Drivers in car parks, depots and service areas often stop where there is no charger, and new grid connections are slow to get. Site operators need a mobile EV charging robot: a self-propelled battery on four wheels that is sent to a parked car by radio or a dispatch system. A person then plugs in the charging gun. Between jobs the robot recharges from a DC charger or an ordinary three-phase outlet.

It works outdoors among people and cars. Each end needs an emergency stop, and the robot must not drive while anything is plugged in. It must hold its brakes when power fails, and staff must be able to tow a dead one away. About 200 are built a year. It is mid-priced site equipment: cost matters, but less than time in service.

| Target | Limit |
|---|---|
| Stored energy | at least 90 kWh |
| Charging power | 90 kW, cars of 200 to 1000 V |
| Gun and DC inlet | GB/T 20234.3 |
| Gun reach | at least 4 m |
| AC recharge | IEC 60309, five poles, 400 V 32 A; full within 8 h |
| Length, width, height, gun stowed | 2.3 x 1.1 x 1.65 m |
| Mass | at most 1,500 kg |
| Travel speed | at least 12 km/h |
| Slope | drives up 15%, parks on 20% |
| Turning round | between walls 6.5 m apart |
| Ground clearance | at least 80 mm |
| Towing and lashing | 5 kN at each point |
| Backing into a bollard | 2.9 kN, battery untouched |
| Enclosure and air | IP54, -10 to 60 °C |

The designer's answer:

**What the brief asks of the machine**

I size drive and brakes for the full 1,500 kg. Rolling drag is taken as 2% of the weight. On a 15% ramp the wheels push 1,500 x 9.81 x (0.148 + 0.02) = 2.5 kN, which is 482 N m on tyres of 195 mm radius. Parking on 20% takes 563 N m. The structure is checked at three times the standing load, for potholes.

**136 cells, in two drawers**

LFP cells of 3.2 V and 230 Ah suit a battery that is cycled daily beside parked cars. 136 in series give 435 V and 100 kWh, and weigh 136 x 4.14 = 563 kg.

One flat layer would sit lowest. Four rows of 34 cells with end plates are 1,910 mm long, though. They would fill the floor, leave no low bay for the chiller, and make one lift of over half a tonne. I stack two packs of 68 cells behind a bulkhead instead. Each slides out at the rear on steel runners, once the end wall is off. The price is a higher centre of gravity: I estimate tipping at 0.55 g. The controller therefore holds cornering to 0.25 g, or 7.6 km/h at full lock.

The upper pack, about 340 kg, lies on 40 x 40 x 2 cross rails. The middle rail takes some 1.3 kN at its centre over 834 mm. With free ends that is 78 MPa standing and 235 MPa in a pothole, which is just the yield point of S235. Only the stiffness of the welded ends would give a margin there. The cross rails are therefore of S355, which leaves 355 / 235 = 1.5.

**One driven axle and a steered one**

Skid steering needs no linkage. Turning 1,500 kg on the spot over an 1,100 wheelbase and 800 track, at a friction of 0.8, would take about 930 N m a side. That is far more than the ramp asks, so I steer the front wheels.

One 48 V, 3 kW motor drives the rear axle through a differential. Its 12 N m rated and 40 N m peak pass through 71/19 x 68/17 = 14.95. At 95% efficiency this gives 170 and 568 N m. A single stage of that ratio on the 17-tooth, module 2.5 pinion would need a gear over 630 mm across, larger than the wheel; hence two stages. The rated torque sustains about a 4% slope, so steeper ramps must be short.

Rigid axles on leaf springs suit slow travel. With 3.5 kN on a rear wheel, 210 mm outboard of its spring, the 50 x 50 x 4 axle tube sees 94 MPa at the spring's pin hole and 283 MPa in a pothole. S355 steel covers that. In the same pothole the wheel bearing takes 10.5 x (1 + 52.5/258.5) = 12.6 kN. That is too much for a 6206, with its static rating of about 11.2, so it is a 6306, good for about 16. Its 72 mm bore would come within 2 mm of brake screws on an 84 mm circle, so theirs is 96 mm.

**Steering at standstill**

With the front brakes on, each kingpin needs about 178 N m (2.63 kN x 0.8 x 84.5 mm). Over 110 mm arms and a pinion of 17 mm radius, with 10% lost, that is 61 N m straight ahead. The levers shorten toward lock, where I estimate 104 N m. A 400 W servo and a 60:1 worm gearbox give 42 N m rated, and a peak that the driver limits to 100. The gearbox is rated 130 N m, so it also survives the servo's full 125. The last degree of lock may be missing at standstill; at the full 1,500 kg, which asks 124 N m, the last six. Rolling wheels ask about a third.

**Stopping, parking and being towed**

Each wheel has a 550 N m drum brake. A spring pulls the rear shoes on when its magnet loses power, and a knob behind the side hatch winds it off. The steering's worm, though, holds the front wheels where they stood when power failed. A robot that died on lock can't be towed straight until they are turned by hand, and a hand drive for that isn't in the model yet.

Two stop buttons, one at each end, work a two-channel safety relay. One channel drops the traction contactor; the other removes drive torque and sets the parking brake. A switch in the AC connector and a contact of the charge controller open both channels, so a plugged-in robot can't drive.

Four 60 x 25 eyes hang from the rails. At 5 kN lengthwise, 189 mm below the rail, a rear eye sees 63 MPa. The rear bumper beam stands 17 mm behind the pack plugs. At 2.9 kN on its tip, 110 mm outside the eye that carries it, it sees 30 MPa.

**90 kW through a small cabinet**

Three isolated 40 kW converters feed the gun. They sit in a cage that runs up to the intake filter, so they draw outside air. If they lose 5%, 4.7 kW must leave through side vents kept small against rain. Four fans help, but the converters will derate in hot air.

A 20 kW rectifier recharges the packs from the AC connector in 100 / 20 = 5 h. A liquid chiller serves both packs. Its 3 kW heater warms cells from -10 to 0 °C in about half an hour before they may charge.

**Making 200 a year**

Most structure is sawn tube, laser-cut plate and folded sheet, welded and powder coated. This needs no dedicated tools, and asks for straight bends and open corners. Panels are 1.5 mm steel, skirts 2 mm, pack covers aluminium.

The console shell is vacuum-formed ASA, 3 mm thick with 3 degrees of draft; an injection mould wouldn't pay at this volume. The gear case halves are milled from 6061 aluminium for the same reason. Gears are hobbed and case hardened. Kingpin bosses and axle flanges get their final bores after welding, because the seams lie close to the fits.

Cells, motors, converters, contactors, brakes, bearings, screen and gun are bought.

**Cables and hoses**

The packs lie in series through a service disconnect on the console wall, with 70 mm² cable. The gun and DC inlet have 50 mm². Orange power cables enter the switchgear box through grommets, and the stop line has its own sheath. Coolant hoses run from the chiller through the bulkhead to each pack's front edge. The gun's cable winds twice round the console's neck. That takes about 5.7 m as drawn, so the 5 m cable in the parts list must be lengthened to suit.

**Building and reaching it**

The chassis comes first, with both axles, the traction battery and the wheels. Then come the cabinet frame, bulkhead, packs, chiller, converter rack and switchgear, followed by walls, roof, panels and skirts. The end wall's screws are driven from below, so it comes off for the packs with the roof on. The switchgear's fuses are changed through a lid behind the left side panel; a pack's own fuse needs the pack opened.

**Check against the brief**

- Energy: met, 100 kWh.
- 90 kW: missed below 450 V, since the gun carries 200 A; a 400 V car gets 80 kW. Above that it is to be tested in mild air, and missed in hot air, where the converters derate. A 250 A gun and cable behind a 315 A fuse, with 70 mm² leads inside the robot, would give 90 kW from 360 V; would the buyer accept less below that? The thicker cable must do without its spiral wrap, as two wrapped turns of 42 mm already fill the 87 mm at the console's neck. Converters, vents and fans must hold 90 kW in air of 60 °C: how far the modules derate, and how much air they then need, has to be worked out.
- Car voltage: met, 200 to 1000 V.
- Connectors: met, GB/T 20234.3 for gun and DC inlet, IEC 60309 with five poles for 400 V 32 A. Gun reach: met, as even a 5 m cable has 4.8 m outside its gland, against 4 m.
- AC recharge: met, about 5 h, plus half an hour in frost.
- Size: met, 2,090 x 955 x 1,491 mm. The stowed gun's nose hangs 29 mm outside the body's side.
- Mass: met, about 1,350 kg as the sum of the pieces, which leaves 150 kg for cables, hoses and fluids. The wheel loads above are for 1,256 kg. At the full 1,500 kg a pothole brings the axle tube to 338 of its 355 MPa and the wheel bearing to 15 of its 16 kN. The first one is to be weighed.
- Speed: met, 204 rpm gives 15 km/h.
- 15% ramp: met in torque, 568 against 482 N m. The motor then gives 34 N m, 2.8 times its rating; how long it can do so has to be worked out, and its heating tested.
- Parking on 20%: the rear drums are rated 1,100 N m together against 563; the cable's pull is to be tested.
- Turning: met, 5.7 m over the stowed gun while rolling at full lock.
- Clearance: met, 100 mm under the gear case, and 94 under a rear tow eye with the springs on their stops.
- Towing and lashing: met lengthwise, as worked above. Missed sideways so far. A front eye of 12 mm plate would yield at about 2.2 kN, so the eyes are 25 mm thick, and 5 kN sideways brings a front one to 5,000 x 154 / 6,250 = 123 MPa and a rear one to 151. But the rails' walls, and their welds to the bearers above, have still to be worked out for it; until then straps must run lengthwise. Towing a dead robot away: missed if it died on lock, until the steering has a hand drive.
- Bollard: met across the beam's 690 mm, with 30 MPa. Nearer the corners only sheet and the frame's posts stand before the battery; to be tested. The beam must run on to the rounded corners, 820 mm long, at 2,900 x 175 / 10,800 = 47 MPa; how the skirt's brackets and their screws make room for it has to be worked out.
- IP54 and -10 to 60 °C: to be tested.
- Sent by radio: met, with a remote-control receiver and a 4G modem. Among people: a radar looks out at each end, but the robot's stopping distance has still to be set against its range.
- Cost: not costed.

The model that follows still has the 200 A gun with its leads and its cable of only 5 m, the bumper beam of 690 mm, and converters, vents and fans that don't hold 90 kW in hot air. All hold up its release, and so do the steering's missing hand drive, the sums for the rails under a sideways pull and the buyer's answer on charging power.

design.py (build123d, millimetres) builds the pieces and their assembly, and ends with product, the parts list, where each made piece names the folder of its shop programs. Its other words: bodies: what moves as one, the first standing still; joins: how the copies of a body hold; joints: a tree, each at 0 in the pose drawn; stops: copies that meet at the end of a range; loops: pins that close a linkage; couples: gears, screws, belts and cables; rolls: how it runs on the floor; cables: drawn only; order: each copy with the way it comes from, and how far; show: about six seconds of the product at work; along: threaded on before the wire is fixed; slings: cloth or cord fast to two bodies; bends: pressed aside as the other moves; yearly: how many are made in a year; spec: the ratings, loads, sizes and flows of such a product; drives: what moves each axis; tolerances: datums, sizes and fits that matter, by piece. Part 1 of 8:

FILE: design.py
import math
from functools import cache

from build123d import *


# Body. The console wall stands at y = 0 and leads when the robot drives.
WIDTH, LENGTH, HEIGHT, CORNER, SEAM = 920, 1880, 1491, 50, 60
HALF = WIDTH / 2
SIDES = (1, -1)
SKIN, SHEET = 1.5, 2
EDGE_BREAK, FASTENER_HOLE = 0.3, 10  # of the cut edges that a hand meets; holes up to this size stay square for their screws, studs and clinch nuts
DECK_Z, DECK_T = 452, 3
FRAME_Z = 1450
WALL_H = FRAME_Z - DECK_Z

# Wheels, measured from the middle of the robot outward
FRONT_Y, WHEELBASE, TRACK = 425, 1100, 800
REAR_Y = FRONT_Y + WHEELBASE
AXLES = (FRONT_Y, REAR_Y)
TYRE_R, TYRE_W, BEAD_R, TREAD_BLOCKS = 195, 110, 101.5, 64
AXLE_Z = TYRE_R
BRAKE_X, HUB_X, DRUM_X, RIM_X, RIM_T = 357, 395, 405, 414, 4
WHEEL_STUDS, WHEEL_PCD, RIM_STUDS, RIM_PCD, BRAKE_PCD = 5, 100, 8, 156, 96
HUB_D, HUB_FLANGE_D, HUB_END_X, CAP_D = 64, 126, 436, 47.1
OUTER_CUP_SEAT, INNER_CUP_SEAT, BEAD_GRIP = 46.95, 51.95, 2.1  # press seats for the cups of a 30204 and a 30205
BRAKE_PORT, PARKING_PORT = (0, 68), (58, -44)

# Chassis
STATIONS = (84, 690, 1260, 1796)
RAIL_X, RAIL_W, RAIL_H, RAIL_WALL, RAIL_START = 190, 40, 80, 4, 40
BEARER, BEARER_WALL, BEARER_L = 40, 3, 900
BEARER_Z = DECK_Z - DECK_T - BEARER
RAIL_Z = BEARER_Z - RAIL_H
BEAM, BEAM_WALL, BEAM_L = 50, 4, 636
SEAT_Z = AXLE_Z + BEAM / 2
SPRING_HALF, LEAF_T, LEAVES, EYE_UP, SHACKLE_L, LINK_T, SHACKLE_GAP = 220, 6, 4, 62, 80, 5, 3
EYE_Z = SEAT_Z + EYE_UP
CLAMP_Z, CLAMP_T = SEAT_Z + LEAVES * LEAF_T, 8
BUMP_BLOCK_L, BUMP_GAP = 50, 10  # the buffers give 6 more, so that a tyre rises 25 at most and stays clear of its arch
BUMP_Z = RAIL_Z - BEARER
BUMP_H = BUMP_Z - CLAMP_Z - CLAMP_T - BUMP_GAP
UBOLT_D, UBOLT_X, UBOLT_Y, UBOLT_R, UBOLT_LEG, UBOLT_THREAD = 10, 26, 32, 15, 110, 30
TRAY_X, TRAY_Y, TRAY_W, TRAY_Z, TRAY_T, TRAY_LIP = (-440, 400), 950, 370, 185, 2.5, 32
TRAY_SCREW_Y = TRAY_W / 2 + 18
RAIL_NUT_Y = (TRAY_Y - TRAY_SCREW_Y, TRAY_Y + TRAY_SCREW_Y)
TRACTION_SIZE, TRACTION_X, STRAP_X, STRAP_SCREW_Y, STRAP_PAD = (630, 300, 135), 80, (-100, 300), 167, 3
INVERTER_XY, TRACTION_RELAY_XY = (-360, 1025), (-370, 830)
PHASE_X, PHASE_Z = (-396, -360, -324), 276
GUARD_X, GUARD_Z = (270, BEARER_L / 2), (260, BEARER_Z + 32)
TOW_W, TOW_T, TOW_DROP, TOW_HOLE = 60, 25, 230, 30
BUMPER_L, BUMPER_Y = 690, LENGTH - 3 - RAIL_W / 2
TOW_EYES = [(123, 175), (BUMPER_Y - RAIL_W / 2 - TOW_W / 2, 140)]  # y and z of the holes: straps pass under the skirts' hems

# Steering
KINGPIN_X, KINGPIN_D, BOSS_D, BOSS_BORE, BOSS_H, BUSH_L = 325, 20, 40, 25, 70, 25
LUG_T, KNUCKLE_T, THRUST_H = 12, 10, 10
KNUCKLE_GAP = BRAKE_X - KNUCKLE_T - KINGPIN_X
BOSS_Z = AXLE_Z - BOSS_H / 2
ARM_Z, LUG_Z = BOSS_Z - THRUST_H - LUG_T, BOSS_Z + BOSS_H + 0.5
ARM_TIP, STOP_Y = (-30, 110), 37
STOP_ANGLE, STOP_FACE, STOP_HEAD = 38, 5.5, 5.3  # the knuckle's angle at its stop; the bolt's crown outboard of the kingpin, and the height of its head
STOP_BAR, STOP_HEEL = (16, 20), 44  # the stop block's section, and its square end from the kingpin
RACK_D, RACK_END, RACK_BACK, RACK_FLAT, RACK_FLAT_L, RACK_GAPS, RACK_TRAVEL = 22, 178, 100, 7, 32, 23, 56.6
RACK_L = 2 * (RACK_END + 13)
BALL_W, TIE_ROD_D, TIE_ROD_L = 14, 16, 58
TIE_Z = ARM_Z + LUG_T + BALL_W / 2
RACK_Y, RACK_Z = FRONT_Y + RACK_BACK, TIE_Z + BALL_W / 2 + RACK_FLAT
STEER_MODULE, STEER_TEETH = 2, 17
WORM_RATIO, WORM_OFFSET, WORM_Z, WORM_FLANGE_Y, WORM_COVER_Z = 60, 63, 51.5, 95, 118  # a worm gearbox of size 63 (NMRV 063), 103 over its faces
WORM_BORE, WORM_SHAFT_D, WORM_SHAFT_L, WORM_PILOT, WORM_PCD, WORM_THREAD = 25, 45, 112, 80, 95, 14  # its hollow shaft is H7; its face has an h8 pilot and M8 threads
STEER_R = STEER_MODULE * STEER_TEETH / 2
RACK_PITCH_LINE = RACK_D / 2 - STEER_MODULE
PINION_Y = RACK_Y - RACK_PITCH_LINE - STEER_R
HOUSING_L, HOUSING_W, HOUSING_H, HOUSING_BOLT_X = 130, 95, 88, 50
HOUSING_Z = SEAT_Z + 6  # the gearbox on its top stands clear of the beam
HOUSING_THREAD, RACK_BORE, RACK_SEAT, RACK_SEAT_L = 23, 24, 28, 29
BOOT_CUFF, BOOT_WALL, BOOT_FOLDS, BOOT_R = 8, 1.5, 6, (14, 21)
BOOT_L = RACK_L / 2 - RACK_FLAT_L - HOUSING_L / 2
PINION_FOOT_BEARING, PINION_TOP_BEARING = (17, 40, 12), (WORM_BORE, 47, 12)  # 6203 and 6005: bore, outside, width
RACK_DEPTH, PINION_FOOT, TOP_BEARING_DEPTH, PILOT_RECESS, PILOT_LEAD = HOUSING_Z - RACK_Z, 24, 23, 5, 0.5
CIRCLIP_T, CIRCLIP_GROOVE_D, CIRCLIP_GROOVE_W, CIRCLIP_DEPTH = 1.75, 49.5, 1.85, 10.65  # DIN 472 47 x 1.75
PINION_BORES = [(WORM_PILOT, PILOT_RECESS), (PINION_TOP_BEARING[1], TOP_BEARING_DEPTH + 0.2), (42, RACK_DEPTH + RACK_BORE / 2),
                (PINION_FOOT_BEARING[1], RACK_DEPTH + PINION_FOOT), (32, RACK_DEPTH + PINION_FOOT + 1)]  # diameter, depth
ANVIL_HOLE, BORE_CAP_H, BORE_CAP_T, BORE_CAP_LEAD = 24, 7, 1.5, 0.5  # under the press an anvil of 20 backs the pinion's foot bearing, or the drive motor's shaft; a cap then shuts the hole
WORM_BOX_SCREWS = [(WORM_PCD / 2 * math.cos(a), WORM_PCD / 2 * math.sin(a)) for a in map(math.radians, (0, 180, 225, 315))]  # four of the gearbox's eight threads, clear of the rack
INNER_LOCK, OUTER_LOCK, STEER_FACE, TIE_THREAD = 37, 28.7, 20, 24
KINGPIN_PLAY, RACK_PLAY = 0.07, 0.08  # the bushes close by 0.03 when they are pressed in
SPINDLE_L, SPINDLE_THREAD, CROSS_PIN_Z, BEAM_SLEEVE_D = 88, 16, 83, 16
KINGPIN_THREAD, NIPPLE_THREAD, GREASE_Z = 39, 8, THRUST_H + BOSS_H / 2
KINGPIN_TIP, KINGPIN_FLATS, KINGPIN_FLATS_L, ARM_BORE = 44, 10, 7, 16.1
PINION_SEAT = (WORM_BORE, 8, 4, RACK_DEPTH + WORM_Z, 50)  # key seat: shaft, width, depth, place, length

# Rear axle; the gears have straight teeth
FIRST_MODULE, FIRST_TEETH, FINAL_MODULE, FINAL_TEETH, BACKLASH = 2, (19, 71), 2.5, (17, 68), 0.1
SPLINE_TEETH, SPLINE_L, NECK_D, NECK_L, END_THREAD = 23, 26, 20, 12, 26
LAY_SEAT, HUB_SEAT, MOTOR_SEAT, LAY_HUB_D, LAY_HUB_L = (25, 8, 4, 27, 28), (30, 8, 4, 29, 50), (19, 6, 3.5, -36, 20), 42, 14
LAY_JOURNAL, HUB_JOURNAL, HUB_BORE, MOTOR_JOURNAL, PINION_BORE = 25.03, 30.01, 29.98, 19.01, 18.98  # 0.03 tight: each seat grips the peak torque, and its key secures it
SEAL_JOURNAL, SEAL_SEAT, SEAL_W, SEAL_Z = 28, 40, 7, 2  # the lip clears the spline as the shaft goes in
PINION_KEYWAY, LAY_KEYWAY, HUB_KEYWAY = (6, 12.3), (8, 15.8), (8, 18.3)  # width, and depth from the axis
PINION_FACE, LAY_FACE, FINAL_FACE, LAY_PINION = 22, 20, 25, (-47, -19)
LAY_X = FINAL_MODULE * sum(FINAL_TEETH) / 2
MOTOR_X = LAY_X + FIRST_MODULE * sum(FIRST_TEETH) / 2
GEARBOX_X, GEARBOX_TILT = -60, 15
CASE_H, CASE_ROOM, CASE_BOSS_R = 70, 48, 10
CASE_OUTSIDE, CASE_INSIDE = (95, 70), (90, 64)
CASE_SCREWS = [(-99, 0), *((x, s * y) for s in SIDES for x, y in ((-73, 67), (45, 93), (150, 79), (247, 52)))]
CASE_DOWELS = [(-17, -97), (204, 72)]  # none at the bottom, which stays 100 above the ground
CASE_PLUGS = [(-20, 75), (20, -75)]
FLANGE_PCD, FLANGE_T, FLANGE_PILOT, MOTOR_PCD, MOTOR_PILOT, RING_PCD, DIFF_D = 92, 10, 56, 116, 80, 110, 88
FLANGE_D, FLANGE_PILOT_L, FLANGE_PLAY = 110, 4, 0.04
CASE_BORES = [(0, 72, 17.2), (0, FLANGE_PILOT, CASE_H - CASE_ROOM), (LAY_X, 47, 14.2), (LAY_X, 36, 15.5)]  # place, diameter, depth
CASE_THREAD, DOWEL_DEPTH, PINION_HOLE, PILOT_DEPTH, MOTOR_THREAD, MOTOR_GRIP, MOTOR_L = 14, 12, 50, 4, 16, 116, 140
MOTOR_SCREWS = [(MOTOR_X + a * MOTOR_PCD / 8 ** 0.5, b * MOTOR_PCD / 8 ** 0.5) for a in SIDES for b in SIDES]
TUBE_END_X, SHAFT_END_X, SHAFT_D = 325, 443, 35
SIDE_GEAR_Z = {1: -10, -1: 16}

# Cabinet frame
TUBE, TUBE_WALL, SILL_H = 40, 2, 60
FRAME_X = HALF - 2 * SKIN - TUBE / 2
INSIDE_X = FRAME_X - TUBE / 2
SILL_L = STATIONS[-1] - STATIONS[0] + TUBE
POST_L = WALL_H - 2 * SILL_H
VENT_POST_Y = 190
LEVELS = (DECK_Z + TUBE, 830, 1160)
CROSS_HOLE_X, END_SCREW_X = 200, 300
CROSS_RAILS = [(y, z) for z in (*LEVELS, FRAME_Z) for y in STATIONS if (y != STATIONS[0] or z in (LEVELS[1], FRAME_Z)) and (z != FRAME_Z or y in STATIONS[:2])]
FRAME_BOLT_Y = (340, 800, 1150, 1600)
RUNNER, RUNNER_T = 40, 4
BULKHEAD_Y = STATIONS[1] - TUBE / 2
RUNNER_L = STATIONS[-1] - STATIONS[1] + TUBE - 4
RUNNER_Y = (STATIONS[1] + STATIONS[-1]) / 2

# Side panels and vents
PANEL_Z = DECK_Z + WALL_H / 2
PANEL_SCREW_Y, PANEL_SCREW_UP = (280, 680, 1280, 1680), WALL_H / 2 - SILL_H / 2
VENT_Y, VENT_COLUMNS, VENT_ROWS, VENT_PITCH = 440, 6, 20, (72, 41)
VENT_SLOTS = [(26, 4.5, [(17.5, 9.5), (-17.5, -9.5)], 27), (26, 4.5, [(-17.5, 9.5), (17.5, -9.5)], -27),
              (9, 5, [(0, 12.5), (0, -12.5)], 90), (11, 4.5, [(22, 0), (-22, 0)], 0)]
VENT_BAR = (30, 4)
PANEL_FOAM, HATCH_FOAM, ROOF_FOAM = 2.4, 3, 7  # free thickness of the gaskets
BAFFLE_DEPTH, BAFFLE_SCREW_UP, BAFFLE_SCREW_X, BAFFLE_GAP, BAFFLE_FOAM, BAFFLE_SPACER_D = 30, (-350, 0, 350), 4, 2, 3, 15
VENT_OPENING = STATIONS[1] - VENT_POST_Y - TUBE
BAFFLE_W, BAFFLE_H, WEEP_L = VENT_OPENING - 2 * BAFFLE_GAP, POST_L - 2 * BAFFLE_GAP, VENT_OPENING - 10
BAFFLE_X = FRAME_X - 12
LOUVRE, LOUVRE_GRID, LOUVRE_PITCH = (92, 17, 10.5), (4, 41), (98, 20)  # their mouths open 0.12 m2, more than the panel's slots
FILTER_T, FILTER_SCREWS = 15, [(a * 208, b * 416) for a in SIDES for b in SIDES]
FAN, FAN_SCREW, FAN_SPOTS = 200, 87, [(a * 103, z) for a in SIDES for z in (-290, 110)]

# Roof
ROOF_H, ROOF_OVER, ROOF_EDGE, ROOF_LIP = 36, 2, 8, 35
ROOF_Z = HEIGHT - ROOF_H
ROOF_SCREW_Y, ROOF_BOW_Y = (137, 760, 1200, 1730), (630, 1250)

# Skirts
FRONT_HEM, MID_HEM, REAR_HEM = 175, 120, 150
FRONT_ARCH, REAR_ARCH, ARCH_DEPTH = (246, 176), (220, 205), 42  # radius and height of the centre
BRACKET_W, BRACKET_L, BRACKET_H, BRACKET_T, BRACKET_HOLE = 36, 60, 140, 3, 47
BRACKET_Y, BRACKET_X = (140, 745, 1215, 1754), 370
HATCH_Y, HATCH_Z, HATCH_W, HATCH_H, HATCH_LAP, HATCH_GAP = 951, 300, 378, 250, 12, 2
HATCH_PIVOT, HINGE_UP, HINGE_T, HINGE_PLAY, HATCH_OPEN = (HALF - 12, 1160), 70, 6, 1.5, 98.5  # the hatch rests on its lower lug
HINGE_GRIP = 2 * (HINGE_T + HINGE_PLAY)
LOCK_Y = 808
LAMP_X, LAMP_Z, LAMP_D, LAMP_HOLE = 290, 329, 88, 60
RADAR_Z, RADAR_W, RADAR_H, RADAR_WALL, RADAR_DEPTH = 383, 74, 54, 3, 50
RADAR_SCREWS = [(s * 20, 35) for s in SIDES]
TAIL_LAMP_Z, REAR_STOP_XZ = 385, (250, 1300)

# Console wall
CONSOLE_X, CONSOLE_Z = 95, 986
RECESS_W, RECESS_H, RECESS_R, GROOVE, GROOVE_DEPTH = 530, 832, 66, 16, 14
WALL_FLANGE_HALF, WALL_FOOT, WALL_HEAD, WALL_SCREW_Y, WALL_SCREW_X = 400, 38, 100, 22, (-340, 0, 340)
POCKET_X, POCKET_W, POCKET_Z, POCKET_DEPTH = -304, 122, (1070, 1345), 100
POCKET_FALL, CHEEK_LAP, RELIEF_W, RELIEF_H = 5, 3, 2, 5
GLAND_Y, GLAND_Z, GLAND_SHELF = 18, 1301, 90
BLANK_Z, BLANK_SIZE = 1160, (108, 160)
BLANK_SCREWS = [(a * 45, b * 70) for a in SIDES for b in SIDES]
MSD_XZ, MSD_SCREWS, MSD_HOLE = (-312, 960), [(a * 46, b * 32) for a in SIDES for b in SIDES], (70, 50)
BREAKER_XZ, BREAKER_SCREWS, BREAKER_HOLE = (-314, 769), [(0, 42), (0, -42)], (76, 62)

# Console; heights from its middle
SHELL_W, SHELL_H, SHELL_DEPTH, SHELL_T, SHELL_DRAFT = 402, 722, 155, 3, 3
SHELL_TOP_R, SHELL_FOOT_R, SHELL_EDGE, SHELL_BACK = 55, 40, 9, 2
CREASE_Z, CHIN = -101, 48
SCOOP = [(-112, SHELL_H), (-112, CREASE_Z), (-90, -278)]
BAY_Y, BAY_Z, BAY_SIZE, BAY_MOUTH, BAY_MOUTH_Z = -80, -243, (326, 186), (352, 220), -231
PLATE_SIZE, BAY_WINDOW = (312, 176), (272, 130)
PLATE_SCREWS = [*((x, b * 80) for b in SIDES for x in (-130, 0, 130)), (-148, 0), (148, 0)]
INLET_XZ, INLET_HOLE, INLET_SCREWS = (-82, 4), 78, [(a * 42, b * 38) for a in SIDES for b in SIDES]
AC_XZ, AC_HOLE, AC_SCREWS = (82, 10), 62, [(a * 40, b * 40) for a in SIDES for b in SIDES]
FASCIA_SIZE, FASCIA_Z, FASCIA_WINDOW, FASCIA_WINDOW_Z = (306, 380), 122, (256, 324), 100
FASCIA_STUDS = [(a * 141, z) for a in SIDES for z in (-40, 262)]
SCREEN_Z, SCREEN_SIZE, SCREEN_HOLE, SCREEN_GLASS = 164, (226, 166), (215, 152), (166, 98)
CLAMP_SCREW_X = SCREEN_HOLE[0] / 2 - 10.5
SWITCH_Z, SWITCH_X, SWITCH_HOLE, STOP_HOLE = -29, 93, 22.3, 56
READER_XZ, READER_SIZE = (88, 32), (70, 48)
NECK_HALF, NECK_FOOT, NECK_SHOULDER, NECK_PEAK, NECK_GAP = 172, -329, 296, 366, 10
BACK_W, BACK_Z, BACK_DEPTH, BACK_LIP = 400, (-334, 349), 25, 26
BACK_SCREWS = [(a * 184, z) for a in SIDES for z in (-270, 10, 290)]
BACK_WINDOW, BACK_WINDOW_Z = (310, 580), -5
FRAME_T, ANTENNA_XY, COAX_HOLE, BAY_FRAME_H = 4, (0, -48), 12, 212
NECK_STEP = [(SHELL_T + FRAME_T - SHELL_DEPTH, -94), (BAY_Y + SHELL_T, BAY_Z + BAY_FRAME_H / 2)]  # from the fascia frame down to the bay frame

# Gun and its cable in a spiral wrap
WRAP_D, WRAP_PITCH, CABLE_D = 42, 26, 34
GUN_AT, GUN_BEND, GUN_SEAL, GUN_BACK = (-342, -153, 862), 27, 4, 20
CABLE_PATH = [(POCKET_X, GLAND_Y - 50, GLAND_Z), (-306, -90, 1284), (-325, -124, 1221), (-348, -126, 1135), (-358, -110, 1049), (-357, -94, 971), (-340, -68, 841),
              (-300, -56, 739), (-242, -50, 647), (-142, -46, 572), (-40, -45, 534), (52, -45, 528), (163, -45, 552), (262, -45, 592), (349, -45, 700), (397, -45, 835),
              (408, -45, 965), (391, -46, 1093), (354, -47, 1200), (288, -47, 1290), (193, -47, 1336), (95, -47, 1350), (-3, -47, 1336), (-98, -52, 1286), (-168, -72, 1185),
              (-220, -94, 1089), (-264, -102, 986), (-296, -104, 865), (-307, -104, 727), (-275, -100, 616), (-191, -94, 524), (-90, -91, 484), (22, -90, 481),
              (153, -90, 512), (272, -90, 580), (368, -90, 691), (425, -90, 809), (443, -90, 955), (428, -90, 1082), (378, -90, 1203), (290, -90, 1297), (193, -90, 1337),
              (95, -90, 1350), (-3, -90, 1336), (-98, -96, 1288), (-190, -134, 1175), (-264, -154, 1064), (-318, -155, 953), GUN_AT]
GUN_ROWS = [(36, -2, 62, 64, 12), (90, -8, 64, 64, 12), (135, -16, 62, 64, 16), (215, -50, 66, 66, 22), (270, -78, 78, 72, 26), (318, -101, 76, 74, 32)]  # drop, shift, width, depth, radius
GUN_PIVOT, GUN_PIVOT_D, GUN_HOOK, GUN_SEAM = (190, -38), 38, (252, -69), 1.2  # drop and shift of the latch's pivot cap and of the joint at its hook

# Battery packs, from the front edge of the cold plate
CELL_W, CELL_T, CELL_H, CELL_PITCH, POST_X, POST_H, CELLS = 174, 54, 204, 55, 61.5, 3, 17
MODULE_X = (-267, -89, 89, 267)
PACK_Y, PACK_W, PACK_L, PACK_FLOOR, COLD_LID_T, PAD_T = 722, 816, 1094, 10, 2, 1
END_W, END_T, END_H, END_BOLT_X, END_WALL = CELL_W + 1, 20, 190, 70, 3  # the straps bear on the end plates, and pass the cells by 0.5
STACK_Y, STACK_L = 86, CELLS * CELL_PITCH
END_Y = (STACK_Y - END_T / 2, STACK_Y + STACK_L + END_T / 2)
BUSBAR_Z, BUSBAR_W, BUSBAR_T, BUSBAR_L = PACK_FLOOR + PAD_T + CELL_H + POST_H, 36, 3, 85
LAST_CELL_Y, TERMINAL_X, TERMINAL_Y, PACK_FUSE_X = STACK_Y + STACK_L - CELL_PITCH / 2, MODULE_X[-1] + POST_X, 1060, MODULE_X[2] - POST_X
CELL_TOP, CARRIER_HALF, CARRIER_H, BAND_W, BAND_T = BUSBAR_Z - POST_H, 42, 9, 30, 0.8
BAND_STRETCH = 0.2  # of a strap at its preload
MODULE_LID, LOOP_Y, LOOP_H = (CELL_W + 2, STACK_L + 10, 6), (34, 40, 48, 54), 10
MONITOR_UP, MONITOR_SCREW_X, MONITOR_THREAD = 95, 45, 8
CHANNEL_W, CHANNEL_DEPTH, CHANNEL_R, LID_SEAT_W, PORT_Y = 30, 6, 22, 34, 20
PASSES = [x + s * 44.5 for x in MODULE_X for s in (-1, 1)]
PORT_X = (PASSES[0], MODULE_X[0])
CHANNEL = [(PORT_X[0], PORT_Y), *((x, y) for k, x in enumerate(PASSES) for y in (150, 995)[::-1 if k % 2 else 1]), (PASSES[-1], 108), (PORT_X[1], 108), (PORT_X[1], PORT_Y)]
COVER_HALF, COVER_H, COVER_Y, COVER_LIP = 366, 233, (58, 1092), 22
SEAL_GAP, SEAL_FOAM, SEAL_SPACER_D = 2, 3, 9  # spacers set the gaskets' squeeze, and bond the cover
COVER_SCREWS = [*((s * 380, y) for s in SIDES for y in range(76, 1077, 100)), *((x, 44) for x in (-345, *range(-230, 347, 96)))]
PANEL_HALF, PANEL_TOP, PANEL_LIP, PANEL_FOOT, RIM_SCREW_Y = COVER_HALF - SKIN - SEAL_GAP, COVER_H - SKIN - SEAL_GAP, 22, 44, -12.5
RIM_SCREW_X, RIM_SCREW_Z = range(-300, 301, 100), (45, 115, 185)
PANEL_FEET = [(s * x, COVER_Y[1] - 32) for s in SIDES for x in (66, 178, 290)]
PACK_BOLTS = [(s * 398, RUNNER_Y - PACK_Y + y) for s in SIDES for y in (-440, -120, 120, 440)]
PACK_LUGS, LIFT_LUG_T, LIFT_LUG_L, LIFT_EYE_Z, LIFT_EYE_D = [(s * 400, y) for s in SIDES for y in (160, 1020)], 8, 60, 44, 18
PACK_LEAD_IN, PACK_STOP = 10, (20, 20, 10)
VALVE_UP, VALVE_THREAD, VALVE_BORE, VALVE_D, VALVE_L, VENT_CAP_HOLE = 115, 50, 42, 60, 24, 50
VALVE_LEVELS = [z + RUNNER_T + PACK_FLOOR + VALVE_UP for z in LEVELS[:2]]
SOCKET_Z, SOCKET_HOLE, SOCKET_FLAT, SIGNAL_XZ, BREATHER_XZ = BUSBAR_Z - 12, 30, 13.5, (MODULE_X[0] - 44, MONITOR_UP - 24), (200, 60)
PACK_FUSE_SCREWS = [(s * 40, BUSBAR_Z - 32) for s in SIDES]

# Converter bay
SHELF_X, SHELF_T = (-235, 405), 3
CONVERTER_SIZE, CONVERTER_X, CONVERTER_Y, CONVERTER_PITCH = (459, 360, 85), -126, 430, 92
CAGE_L, CAGE_H, CAGE_HALF, CAGE_LIP, SLIDE, CAGE_SCREW_X, EAR_X = 530, 390, 184, 26, 20, (33, 497), 435
TIE_HALF, TIE_SCREWS = 120, [(s * 90, 592) for s in SIDES]
CONVERTER_UP = [22 + k * CONVERTER_PITCH for k in range(4)]
BAR_W, BAR_T, BAR_TOP, BAR_Y = 25, 4, 403, (60, 0, -60, -120)
CHILLER_XY, CHILLER_SIZE, MOUNT_H = (-60, 425), (550, 350, 280), 20
CHILLER_FEET = [(a * 160, b * 190) for a in SIDES for b in SIDES]
DUCT_X, DUCT_HALF, DUCT_H, DUCT_SCREW_X, CHILLER_EARTH = (218, 405), 200, 345, (250, 375), (180, 148)
CONDENSER_WINDOW = (CHILLER_SIZE[1] - 30, CHILLER_SIZE[2] - 30)
STRIP_XY, SHELF_WINDOW, MAINS_RELAY_XY, MAINS_SUPPLY_XY = (270, 170), (50, 166, 260, 90), (-195, 270), (-195, 420)
STUD_L, STUD_FOOT = 14, 2
EARTH_SPOTS = [(-130, 166), (-130, 134), (-162, 166), (-162, 134), (-194, 150), (-130, 198)]  # AC connector, DC inlet, gun, console, frame, chiller
LOOM_X, CHARGER_LEAD_X, PACK_LINK_X = (-130, -100), -145, (100, -60)

# Switchgear and control plate
CONTROL_T = 3
PLATE_Z = LEVELS[2] + CONTROL_T
CONTROL_HALF, BOX_HALF, BOX_H, BOX_Y, BOX_LIP = 405, 320, 212, (BULKHEAD_Y, 1290), 28
LANES = (-250, -150, -50, 50, 150, 250)
POLE_H, POLE_THREAD, LINK_L, FUSE_SPAN, RELAY_SPAN, FUSE_EAR, RELAY_EAR = 72, 16, 100, 90, 34, 30, 41
LOW_ROW, SENSE_ROW, HIGH_ROW = PLATE_Z + POLE_H + 8, 1300, 1345
BUS_Y = 999
FRONT_RELAY_Y, REAR_RELAY_Y = BUS_Y - RELAY_SPAN / 2, BUS_Y + RELAY_SPAN / 2
FRONT_FUSE_Y, REAR_FUSE_Y = BUS_Y - RELAY_SPAN - LINK_L - FUSE_SPAN / 2, BUS_Y + RELAY_SPAN + LINK_L + FUSE_SPAN / 2
RELAYS = [(x, REAR_RELAY_Y if k in (3, 4) else FRONT_RELAY_Y) for k, x in enumerate(LANES)]
FUSES = [(LANES[0], FRONT_FUSE_Y), (LANES[4], REAR_FUSE_Y), (LANES[5], FRONT_FUSE_Y)]
SHUNTS = [(LANES[1], FRONT_FUSE_Y), (LANES[2], FRONT_FUSE_Y), (LANES[3], REAR_FUSE_Y)]
FRONT_ENTRIES = [*((LANES[k], LOW_ROW) for k in (0, 1, 2, 5)), *((LANES[k], HIGH_ROW) for k in (0, 1, 3, 4, 5))]
REAR_ENTRIES = [(LANES[3], LOW_ROW), (LANES[4], LOW_ROW), (LANES[0], LOW_ROW), (LANES[2], LOW_ROW), (LANES[5], LOW_ROW), (LANES[1], SENSE_ROW), (0, SENSE_ROW)]
SENSE_TAPS = [(LANES[k], y, 180 * k) for y in (BUS_Y - RELAY_SPAN, FRONT_FUSE_Y - FUSE_SPAN / 2) for k in range(2)]  # pole and bearing: for the meter, and for the insulation monitor
PRECHARGE_TAPS, TAP_FOOT, TAP_REACH, TAP_H = [(LANES[4], BUS_Y + RELAY_SPAN, 0), (LANES[5], BUS_Y, 0)], 2, 19, 50
BOX_SCREWS = [(s * (BOX_HALF + 18), y) for s in SIDES for y in (740, 980, 1220)]
SERVICE_AT, SERVICE_WINDOW, SERVICE_LID = (975, BOX_H / 2), (460, 140), (500, 180)
SERVICE_SCREWS = [(a * 238, b * 78) for a in SIDES for b in SIDES]
WALL_FEET = {"front": [(s * 280, BOX_Y[0] + 52) for s in SIDES], "rear": [(s * 280, BOX_Y[1] + 16) for s in SIDES]}
GROMMET_HOLE = 28
LOOMS = {"trunk": (388, 1260), "power": (350, 1260), "antenna": (388, 1300), "stop": (350, 1300), "inlet": (388, 1340), "gun": (350, 1340), "buffer": (-385, 1385)}  # where they pass the bulkhead
BULKHEAD_HOLES = [*((x, z + RUNNER_T + PACK_FLOOR + 20) for z in LEVELS[:2] for x in PORT_X), (-290, 1100), (-250, 1100), *LOOMS.values()]
DECK_HOLES = {"loom": (-100, 1846), "charger": (-145, 1846), "hose": (120, 156), "stop": (-55, 1846)}
LOOM_D, CHARGER_LEAD_D, STOP_LINE_D, FEED_HOSE_D, PHASE_D, PACK_LEAD_D, COAX_D = 12, 9, 9, 9, 10, 6, 5  # each has a grommet that grips it
RESERVOIR_XY, RESERVOIR_D, RESERVOIR_OUTLET = (365, 156), 60, 36
BOARD_XY, BOARD_SIZE, BOARD_UP = (220, 1500), (140, 100), 7
BOARD_HOLES = [(x, s * 45) for x in (-65, 0, 65) for s in SIDES]
BOARD_PLUGS = {"supply": (-45, 40), "gun": (-20, 40), "packs": (12, 40), "chassis": (30, 40), "safety": (50, 40), "trunk": (35, -40), "coils": (-25, -40), "boards": (-62, 0)}

# Bought electronic units: length, width, height and place
UNITS = {"Auxiliary converter": ((190, 140, 60), (-200, 1470)), "Chassis charger": ((190, 140, 60), (-200, 1700)), "Buffer battery": ((150, 98, 65), (215, 1720)),
         "Battery master": ((110, 100, 24), (10, 1740)), "Charge controller": ((110, 100, 24), (10, 1580)), "Modem": ((110, 70, 24), (10, 1430)),
         "Energy meter": ((72, 90, 58), (-215, 1180)), "Precharge unit": ((100, 60, 34), (100, 865)), "Auxiliary fuse box": ((70, 80, 60), (-65, 1140)),
         "Insulation monitor": ((70, 40, 40), (100, 775)), "Safety relay": ((90, 46, 50), (165, 1375)), "Gun supply": ((100, 50, 36), (325, 1620))}
UNDER_DECK = {"Vehicle controller": ((150, 110, 36), (0, 260)), "Steering driver": ((130, 90, 40), (0, 540)),
              "Brake actuator": ((200, 110, 85), (0, 850)), "Parking brake actuator": ((180, 90, 70), (0, 1120)), "Chassis fuse box": ((90, 70, 36), (-355, 880)),
              "Drive precharge unit": ((60, 50, 34), (-370, 1025)), "Stop junction box": ((60, 50, 28), (-345, 1150)), "Brake release": ((70, 50, 44), (365, 990)), "Reversing sounder": ((60, 50, 44), (60, 1680))}
INVERTER_SIZE, STRIP_SIZE, MAINS_RELAY_SIZE, MAINS_SUPPLY_SIZE, EAR = (120, 170, 70), (100, 44, 40), (90, 60, 110), (110, 50, 90), 9

UP, DOWN, FORE, RIGHT = Rot(0, 0, 0), Rot(180, 0, 0), Rot(90, 0, 0), Location(Plane.YZ)
ABOUT = Rot(0, 0, 180)
REAR, LEFT = ABOUT * FORE, ABOUT * RIGHT
OUT = {1: RIGHT, -1: LEFT}
CUT = Mode.SUBTRACT


# ---------------------------------------------------------------- sketches and features

def outline(corners):
    """A face through corners (u, v) or (u, v, radius)."""
    points, ends, edges = [Vector(*c[:2]) for c in corners], [], []
    for k, (corner, p) in enumerate(zip(corners, points)):
        r = corner[2] if len(corner) > 2 else 0
        a, b = (points[k - 1] - p).normalized(), (points[(k + 1) % len(points)] - p).normalized()
        half = math.acos(max(-1, min(1, a.dot(b)))) / 2
        ends.append((p + a * (r / math.tan(half)), p + (a + b).normalized() * (r / math.sin(half) - r), p + b * (r / math.tan(half))) if r else (p, None, p))
    for (start, middle, end), following in zip(ends, ends[1:] + ends[:1]):
        if middle is not None:
            edges.append(Edge.make_three_point_arc(start, middle, end))
        if (following[0] - end).length > 1e-6:
            edges.append(Edge.make_line(end, following[0]))
    face = Face(Wire(edges))
    return face if face.normal_at().Z > 0 else -face


def folded(line, t):
    """The section of a bent sheet. One face runs through line, the metal lies to its left; a corner's third number is its inside radius, else t."""
    points = [Vector(*c[:2]) for c in line]
    ways = [(b - a).normalized() for a, b in zip(points, points[1:])]
    near, far = [], []
    for k, (corner, p) in enumerate(zip(line, points)):
        a, b = ways[max(k - 1, 0)], ways[min(k, len(ways) - 1)]
        q = p + Vector(-a.Y - b.Y, a.X + b.X) * (t / (1 + a.dot(b)))
        r, turn = corner[2] if len(corner) > 2 else t, a.cross(b).Z
        radii = (0, 0) if abs(turn) < 1e-9 else (r + t, r) if turn > 0 else (r, r + t)
        near.append((p.X, p.Y, radii[0]))
        far.append((q.X, q.Y, radii[1]))
    return outline(near + far[::-1])


def oblong(w, h, r=0, at=(0, 0)):
    return outline([(at[0] + a * w / 2, at[1] + b * h / 2, r) for a, b in ((1, 1), (-1, 1), (-1, -1), (1, -1))])


def disc(d, at=(0, 0)):
    return Face(Wire(Edge.make_circle(d / 2, Plane(origin=(*at, 0)))))


def hexagon(flats):
    return outline(circle_of(flats / math.cos(math.pi / 6), 6))


def circle_of(d, count, start=0):
    return [(d / 2 * math.cos(a), d / 2 * math.sin(a)) for a in (math.radians(start + 360 * k / count) for k in range(count))]


def belt(circles):
    """The face that a taut band encloses round circles (u, v, radius), listed anticlockwise."""
    spans, edges = [], []
    for (x, y, r), (u, v, q) in zip(circles, circles[1:] + circles[:1]):
        a = math.atan2(v - y, u - x) - math.acos((r - q) / math.hypot(u - x, v - y))
        spans.append((a, Vector(x + r * math.cos(a), y + r * math.sin(a)), Vector(u + q * math.cos(a), v + q * math.sin(a))))
    for (x, y, r), (a, _, start), (b, end, onward) in zip(circles, spans[-1:] + spans, spans):
        middle = a + (b - a) % math.tau / 2
        edges += [Edge.make_three_point_arc(start, (x + r * math.cos(middle), y + r * math.sin(middle)), end), Edge.make_line(end, onward)]
    return Face(Wire(edges))


def teeth(module, count, backlash=BACKLASH):
    """An involute gear's section, 20 degrees, with a tooth on +x."""
    pitch, angle = module * count / 2, math.radians(20)
    base, tip, root = pitch * math.cos(angle), pitch + module, pitch - 1.25 * module
    involute = lambda r: math.tan(a := math.acos(min(base / r, 1))) - a
    half = lambda r: (math.pi * module / 2 - backlash) / (2 * pitch) + involute(pitch) - involute(r)
    at = lambda r, a: Vector(r * math.cos(a), r * math.sin(a))
    low, edges = max(base, root), []
    flank = (low, (low + 2 * tip) / 3 - module / 2, tip)
    for k in range(count):
        a, step = math.tau * k / count, math.tau / count
        for s in (-1, 1):
            edges.append(Edge.make_three_point_arc(*(at(r, a + s * half(r)) for r in flank)))
            if root < base:
                edges.append(Edge.make_line(at(root, a + s * half(low)), at(low, a + s * half(low))))
        edges.append(Edge.make_three_point_arc(at(tip, a - half(tip)), at(tip, a), at(tip, a + half(tip))))
        edges.append(Edge.make_three_point_arc(at(root, a + half(low)), at(root, a + step / 2), at(root, a + step - half(low))))
    face = Face(Wire(edges))
    return face if face.normal_at().Z > 0 else -face


def prism(faces, axis, a, b, mode=Mode.ADD):
    """Extrudes faces from a to b along an axis; they are drawn in y, z for X, in x, z for Y and in x, y for Z."""
    plane, way = {"X": (Plane.YZ.offset(a), (1, 0, 0)), "Y": (Plane.XZ.offset(-a), (0, 1, 0)), "Z": (Plane.XY.offset(a), (0, 0, 1))}[axis]
    faces = faces if isinstance(faces, list) else [faces]
    add([Solid.extrude(face.moved(plane.location), Vector(way) * (b - a)) for face in faces], mode=mode)


def block(x, y, z, mode=Mode.ADD, r=0):
    prism(oblong(x[1] - x[0], y[1] - y[0], r, (sum(x) / 2, sum(y) / 2)), "Z", *z, mode)


def pegs(d, spots, axis, a, b):
    prism([disc(d, spot) for spot in spots], axis, a, b)


def holes(d, spots, axis, a, b):
    prism([disc(d, spot) for spot in spots], axis, a, b, CUT)


def blind(d, spots, axis, mouth, end, tapped=False):
    """Drilled holes that end in the drill's point; a tapped one is drilled two pitches further."""
    way = Vector(*(float(axis == name) for name in "XYZ")) * math.copysign(1, end - mouth)
    place = lambda u, v: {"X": (mouth, u, v), "Y": (u, mouth, v), "Z": (u, v, mouth)}[axis]
    depth = abs(end - mouth)
    core, deeper = (d - PITCH[d], depth + 2 * PITCH[d]) if tapped else (d, depth)
    profile = [(0, 0), (d / 2, 0), *([(d / 2, depth), (core / 2, depth)] if tapped else []), (core / 2, deeper), (0, deeper + 0.18 * core)]
    bit = Solid.revolve(outline(profile).moved(Plane.XZ.location), 360, Axis.Z)
    add([bit.moved(Plane(place(*spot), z_dir=way).location) for spot in spots], mode=CUT)


def spun(profile, mode=Mode.ADD):
    """Revolves a profile of (radius, z) about z."""
    revolve(outline(profile).moved(Plane.XZ.location), Axis.Z, mode=mode)


def tube(w, h, wall, axis, a, b):
    prism(oblong(w, h, 2 * wall), axis, a, b)
    prism(oblong(w - 2 * wall, h - 2 * wall, wall), axis, a, b, CUT)


def keyseat(d, w, depth, z, length):
    """A DIN 6885 seat on the +x side of a shaft."""
    prism(oblong(w, length, w / 2, (0, z)), "X", d / 2 - depth, d, CUT)


def keyway(w, depth, a, b):
    """A DIN 6885 way on the +x side of a bore."""
    block((0, depth), (-w / 2, w / 2), (a, b), CUT)


def break_edges(sheet, t, edge):
    """Chamfers the cut edges of a sheet on both faces; with an edge of 0 it stays as cut."""
    if edge:
        normals = {}
        for face in sheet.faces():
            for line in face.edges():
                if line.length > (math.pi * FASTENER_HOLE if line.is_closed else t) + 0.01:
                    normals.setdefault(line, []).append(face.normal_at(line @ 0.5))
        chamfer([line for line, (a, b) in normals.items() if abs(a.dot(b)) < 0.5], edge)


def shifted(spots, by):
    return [(u + by[0], v + by[1]) for u, v in spots]


def ears(size, at=(0, 0)):
    return [(at[0] + s * (size[0] / 2 + EAR), at[1]) for s in SIDES]


# ---------------------------------------------------------------- standard parts

PITCH = {3: 0.5, 4: 0.7, 5: 0.8, 6: 1, 8: 1.25, 10: 1.5, 12: 1.75, 16: 2}
FLATS = {3: 5.5, 4: 7, 5: 8, 6: 10, 8: 13, 10: 16, 12: 18, 16: 24}
NUT_H = {4: 3.2, 5: 4.7, 6: 5.2, 8: 6.8, 10: 8.4, 12: 10.8, 16: 14.8}
CAP_HEAD = {4: 7, 5: 8.5, 6: 10, 8: 13, 10: 16, 12: 18}
RIVET_NUT = {5: (7, 2.5, 10), 8: (11, 6, 15)}  # hole, and where the thread starts and ends
CLINCH = {3: (4.2, 6.3, 1.5), 4: (5.4, 7.9, 2), 5: (6.4, 8.7, 2), 6: (8.7, 11, 4)}  # hole, body, height


def shank(d, length):
    return [(0, -length), (0.4 * d, -length), (d / 2, 0.1 * d - length), (d / 2, 0)]


def make_cap_screw(d, length):
    with BuildPart() as screw:
        spun([*shank(d, length), (CAP_HEAD[d] / 2, 0), (CAP_HEAD[d] / 2, d), (0, d)])
        prism(hexagon(0.8 * d), "Z", 0.45 * d, d, CUT)
    return screw.part


def make_button_screw(d, length):
    head, high = {3: (5.7, 1.65), 4: (7.6, 2.2), 5: (9.5, 2.75), 6: (10.5, 3.3), 8: (14, 4.4)}[d]
    with BuildPart() as screw:
        spun([*shank(d, length), (head / 2, 0), (head / 2, 0.2 * high), (0.39 * head, 0.7 * high), (0.24 * head, high), (0, high)])
        prism(hexagon(0.6 * d), "Z", 0.4 * high, high, CUT)
    return screw.part


def make_bolt(d, length):
    with BuildPart() as bolt:
        spun([*shank(d, length), (0, 0)])
        prism(hexagon(FLATS[d]), "Z", 0, {6: 4, 8: 5.3, 10: 6.4, 12: 7.5}[d])
    return bolt.part


def make_nut(d, high=None, flats=None):
    with BuildPart() as nut:
        prism(hexagon(flats or FLATS[d]), "Z", 0, high or NUT_H[d])
        Hole(d / 2)
    return nut.part


def make_lock_nut(d):
    with BuildPart() as nut:
        prism(hexagon(FLATS[d]), "Z", 0, NUT_H[d])
        pegs(0.9 * FLATS[d], [(0, 0)], "Z", NUT_H[d], NUT_H[d] + {4: 1.8}.get(d, 0.3 * d))
        Hole(d / 2)
    return nut.part


def make_dome_nut(d):
    r = 0.475 * FLATS[d]
    with BuildPart() as nut:
        prism(hexagon(FLATS[d]), "Z", 0, 0.8 * d)
        spun([(0, 0.8 * d), (r, 0.8 * d), (r, 2 * d, r - 0.5), (0, 2 * d)])
        holes(d, [(0, 0)], "Z", 0, 1.2 * d)
    return nut.part

def make_clinch_nut(d):
    hole, body, high = CLINCH[d]
    with BuildPart() as nut:
        spun([(d / 2, -0.9), (hole / 2, -0.9), (hole / 2, 0), (body / 2, 0), (body / 2, high), (d / 2, high)])
    return nut.part


def make_ring(bore, outside, width):
    """Washers, seals, bushes, standoffs and pins, standing on z = 0."""
    with BuildPart() as ring:
        spun([(bore / 2, 0), (outside / 2, 0), (outside / 2, width), (bore / 2, width)])
    return ring.part


def raceway(bore, outside, width, play):
    r, groove = bore / 2 + 0.16 * (outside - bore) + play, 0.06 * (outside - bore)
    return [(r, 0.5), (r, 0.3 * width + play), (r - groove, 0.3 * width + play), (r - groove, 0.7 * width - play), (r, 0.7 * width - play), (r, width - 0.5)]


def make_inner_ring(bore, outside, width):
    race = raceway(bore, outside, width, 0)
    with BuildPart() as ring:
        spun([(bore / 2, 0), (race[0][0], 0), *race[1:-1], (race[0][0], width), (bore / 2, width)])
    return ring.part


def make_outer_ring(bore, outside, width):
    """The outer ring with the room of balls or rollers and cage."""
    race = outside / 2 - 0.16 * (outside - bore)
    with BuildPart() as ring:
        spun([*raceway(bore, outside, width, 0.03)[::-1], (race, 0.5), (race, 0), (outside / 2, 0), (outside / 2, width), (race, width), (race, width - 0.5)])
    return ring.part


def make_key(w, h, length):
    """DIN 6885 A, lying along z on x = 0."""
    with BuildPart() as key:
        prism(oblong(w, length, w / 2), "X", 0, h)
    return key.part


def make_rivet_nut():
    with BuildPart() as nut:
        spun([(4, SKIN), (8, SKIN), (8, 0), (5.5, 0), (5.5, -15), (4, -15)])
    return nut.part


def make_flush_nut(d):
    """A rivet nut as set."""
    hole, start, end = RIVET_NUT[d]
    with BuildPart() as nut:  # its small head and its bulge are left off
        spun([(d / 2 + 0.3, 0), (hole / 2, 0), (hole / 2, -end), (d / 2, -end), (d / 2, -start), (d / 2 + 0.3, -start)])
    return nut.part


def make_weld_stud():
    with BuildPart() as stud:
        spun([(0, 0), (7, 0), (7, STUD_FOOT), (3, STUD_FOOT), (3, STUD_L), (0, STUD_L)])
    return stud.part


def make_cable_tie(d, drop):
    """A saddle on z = 0 with its tie round a cable that runs along y."""
    with BuildPart() as tie:
        prism(oblong(25, 25, 2), "Z", -2, 0)
        block((-4, 4), (-2.4, 2.4), (-drop, -2))
        pegs(d + 3.6, [(0, -drop)], "Y", -2.4, 2.4)
        holes(d + 0.6, [(0, -drop)], "Y", -3, 3)
    return tie.part


def make_grommet(t, bore=21, hole=GROMMET_HOLE):
    r = hole / 2
    with BuildPart() as grommet:
        spun([(bore / 2, -3), (r - 1, -3), (r + 1.5, 0), (r, 0), (r, t), (r + 1.5, t), (r + 1.5, t + 3), (bore / 2, t + 3)])
    return grommet.part


def make_lug():
    """A tubular cable lug for M8, its barrel toward +x."""
    with BuildPart() as lug:
        prism(oblong(32, 20, 4, (5, 0)), "Z", 0, 3)
        pegs(15, [(0, 8)], "X", 16, 42)
        holes(8.5, [(0, 0)], "Z", 0, 3)
    return lug.part


# ---------------------------------------------------------------- walls, side panels and roof

def wrapped(t):
    """The plan of an end sheet that turns both corners."""
    return folded([(-HALF, SEAM), (-HALF, 0, CORNER - t), (HALF, 0, CORNER - t), (HALF, SEAM)], t)


def end_wall():
    top = WALL_H + SKIN
    prism(wrapped(SKIN), "Z", 0.5, top)
    for z in (0, top - RELIEF_H):
        block((-WALL_FLANGE_HALF - RELIEF_W, WALL_FLANGE_HALF + RELIEF_W), (-1, 3), (z, z + RELIEF_H), CUT)
    prism(folded([(WALL_HEAD, top), (0, top), (0, 0), (WALL_FOOT, 0)], SKIN), "X", -WALL_FLANGE_HALF, WALL_FLANGE_HALF)
    holes(CLINCH[5][0], [(x, WALL_SCREW_Y) for x in WALL_SCREW_X], "Z", 0, SKIN)


def make_end_wall(edge=EDGE_BREAK):
    """All its screws are driven from below, so it comes off for the packs while the roof stays on."""
    with BuildPart() as wall:
        end_wall()
        holes(CLINCH[5][0], [(s * END_SCREW_X, STATIONS[0]) for s in SIDES], "Z", WALL_H, WALL_H + SKIN)
        block((-DECK_HOLES["stop"][0] - 20, -DECK_HOLES["charger"][0] + 20), (15, WALL_FOOT + 10), (0, SKIN), CUT, 4)
        holes(VENT_CAP_HOLE, [(0, z - DECK_Z) for z in VALVE_LEVELS], "Y", 0, SKIN)
        holes(STOP_HOLE + 0.5, [(-REAR_STOP_XZ[0], REAR_STOP_XZ[1] - DECK_Z)], "Y", 0, SKIN)
        break_edges(wall, SKIN, edge)
    return wall.part


def make_console_wall(edge=EDGE_BREAK):
    lower = lambda x, z: (x, z - DECK_Z)
    with BuildPart() as wall:
        end_wall()
        holes(5.5, [(s * CROSS_HOLE_X, STATIONS[0]) for s in SIDES], "Z", WALL_H, WALL_H + SKIN)
        with BuildSketch(Plane.XZ):
            with Locations(lower(CONSOLE_X, CONSOLE_Z)):
                RectangleRounded(RECESS_W, RECESS_H, RECESS_R)
            with Locations(lower(POCKET_X, sum(POCKET_Z) / 2)):
                Rectangle(POCKET_W, POCKET_Z[1] - POCKET_Z[0])
            with Locations(lower(*MSD_XZ)):
                RectangleRounded(*MSD_HOLE, 4)
            with Locations(lower(*BREAKER_XZ)):
                RectangleRounded(*BREAKER_HOLE, 2)
        extrude(amount=-SKIN, mode=CUT)
        holes(CLINCH[5][0], shifted(MSD_SCREWS, lower(*MSD_XZ)), "Y", 0, SKIN)
        holes(CLINCH[4][0], shifted(BREAKER_SCREWS, lower(*BREAKER_XZ)), "Y", 0, SKIN)
        break_edges(wall, SKIN, edge)
    return wall.part


def make_wall_corner():
    """It carries the head flange on round the corner, under the roof's gasket."""
    with BuildPart() as plate:
        prism(outline([(WALL_FLANGE_HALF, SKIN), (HALF - SKIN, SKIN, CORNER - SKIN), (HALF - SKIN, WALL_HEAD), (WALL_FLANGE_HALF, WALL_HEAD)]), "Z", -SKIN / 2, SKIN / 2)
    return plate.part


def make_relief_seal():
    """Sealant that fills the bend relief beside a wall's head flange, flush with the skin, and is spread on its inside."""
    with BuildPart() as fill:
        block((-RELIEF_W / 2, RELIEF_W / 2), (0, SKIN), (-RELIEF_H, 0))
        block((-7, 7), (SKIN, 2 * SKIN), (-3 * RELIEF_H, -2 * SKIN))
    return fill.part


def make_foot_seal():
    """Sealant that fills the relief beside the foot flange, and runs on round the corner between wall and deck."""
    with BuildPart() as bead:
        block((WALL_FLANGE_HALF, WALL_FLANGE_HALF + RELIEF_W), (0, SKIN), (-RELIEF_H / 2, RELIEF_H / 2))
        prism(folded([(WALL_FLANGE_HALF, SKIN), (HALF - SKIN, SKIN, CORNER - SKIN - RELIEF_H), (HALF - SKIN, SEAM - 6.5)], RELIEF_H), "Z", -RELIEF_H / 2, RELIEF_H / 2)
    return bead.part


def make_seam_seal():
    """Stuck inside the wall's edge; the side panel's flange presses it from 10 to 7."""
    with BuildPart() as strip:
        block((-6, 6), (SEAM - 6.5, SEAM + 3.5), (0.5, WALL_H))
    return strip.part


def rim(w, h, r, depth):
    """A strip rolled to a frame of these outside sizes, its seam below."""
    corners = [(a * w / 2, b * h / 2, r - SKIN) for a, b in ((1, -1), (1, 1), (-1, 1), (-1, -1))]
    prism(folded([(0.1, -h / 2), *corners, (-0.1, -h / 2)], SKIN), "Z", 0, depth)


def make_outer_rim():
    with BuildPart() as strip:
        rim(RECESS_W + 2 * SKIN, RECESS_H + 2 * SKIN, RECESS_R + SKIN, GROOVE_DEPTH - SKIN)
    return strip.part


def make_inner_rim():
    with BuildPart() as strip:
        rim(RECESS_W - 2 * GROOVE, RECESS_H - 2 * GROOVE, RECESS_R - GROOVE, GROOVE_DEPTH - SHEET)
    return strip.part


def make_groove_floor():
    with BuildPart() as floor:
        with BuildSketch():
            RectangleRounded(RECESS_W + 16, RECESS_H + 16, RECESS_R + 8)
            RectangleRounded(RECESS_W - 2 * GROOVE - 16, RECESS_H - 2 * GROOVE - 16, RECESS_R - GROOVE - 8, mode=CUT)
        extrude(amount=SKIN)
    return floor.part


def make_console_plate(edge=EDGE_BREAK):
    with BuildPart() as plate:
        with BuildSketch():
            RectangleRounded(RECESS_W - 2 * GROOVE, RECESS_H - 2 * GROOVE, RECESS_R - GROOVE)
            with Locations((0, BACK_WINDOW_Z)):
                RectangleRounded(*BACK_WINDOW, 15, mode=CUT)
        extrude(amount=SHEET)
        with Locations(*BACK_SCREWS):
            Hole(6.6 / 2)
        break_edges(plate, SHEET, edge)
    return plate.part


def pan(w, h, depth, t):
    """A box folded up from its floor on z = 0, w x h outside."""
    for axis, across, along in (("Y", w, h), ("X", h, w)):
        prism(folded([(-across / 2, depth), (-across / 2, 0), (across / 2, 0), (across / 2, depth)], t), axis, 2 * t - along / 2, along / 2 - 2 * t)


def make_pocket():
    """Top, back and floor; the floor falls toward the mouth, so rain runs out."""
    middle, half = sum(POCKET_Z) / 2, (POCKET_Z[1] - POCKET_Z[0]) / 2 + SKIN
    with BuildPart() as pocket:
        prism(folded([(-half, POCKET_DEPTH - 0.1), (POCKET_FALL - half, 0), (half, 0), (half, POCKET_DEPTH)], SKIN), "X", -POCKET_W / 2, POCKET_W / 2)
        holes(72, [(0, GLAND_Z - middle), (0, BLANK_Z - middle)], "Z", 0, SKIN)
        holes(CLINCH[3][0], shifted(BLANK_SCREWS, (0, BLANK_Z - middle)), "Z", 0, SKIN)
    return pocket.part


def make_pocket_cheek():
    """A side of the pocket, seal-welded all round."""
    with BuildPart() as cheek:
        block((0, POCKET_DEPTH + CHEEK_LAP), (-SKIN - CHEEK_LAP, POCKET_Z[1] - POCKET_Z[0] + SKIN + CHEEK_LAP), (0, SKIN))
    return cheek.part


def make_gland_shelf():
    foot = POCKET_Z[1] - GLAND_Z - GLAND_SHELF
    with BuildPart() as shelf:
        prism(folded([(0, foot + GLAND_SHELF), (0, foot), (POCKET_DEPTH - GLAND_Y, foot)], SKIN), "X", -POCKET_W / 2, POCKET_W / 2)
        holes(50.5, [(0, 0)], "Y", 0, SKIN)
    return shelf.part


def make_pocket_blank():
    with BuildPart() as blank:
        with BuildSketch():
            RectangleRounded(*BLANK_SIZE, 4)
        extrude(amount=SKIN)
        with Locations(*BLANK_SCREWS):
            Hole(3.4 / 2)
    return blank.part


def vent_cells():
    return [(VENT_Y + (i - (VENT_COLUMNS - 1) / 2) * VENT_PITCH[0], (k - (VENT_ROWS - 1) / 2) * VENT_PITCH[1]) for k in range(VENT_ROWS) for i in range(VENT_COLUMNS)]


@cache
def vent_slot(length, width, edge):
    """The room of one slot. Its inner edge faces the baffle, and is drawn square"""
    with BuildPart() as slot:
        if edge:
            prism(oblong(length + 4 * edge, width + 4 * edge), "Z", -edge, SKIN)
            chamfer(slot.edges().group_by(Axis.Z)[0], 2 * edge)
        prism(oblong(length, width), "Z", -2 * SKIN, SKIN)
    return slot.part.solid()
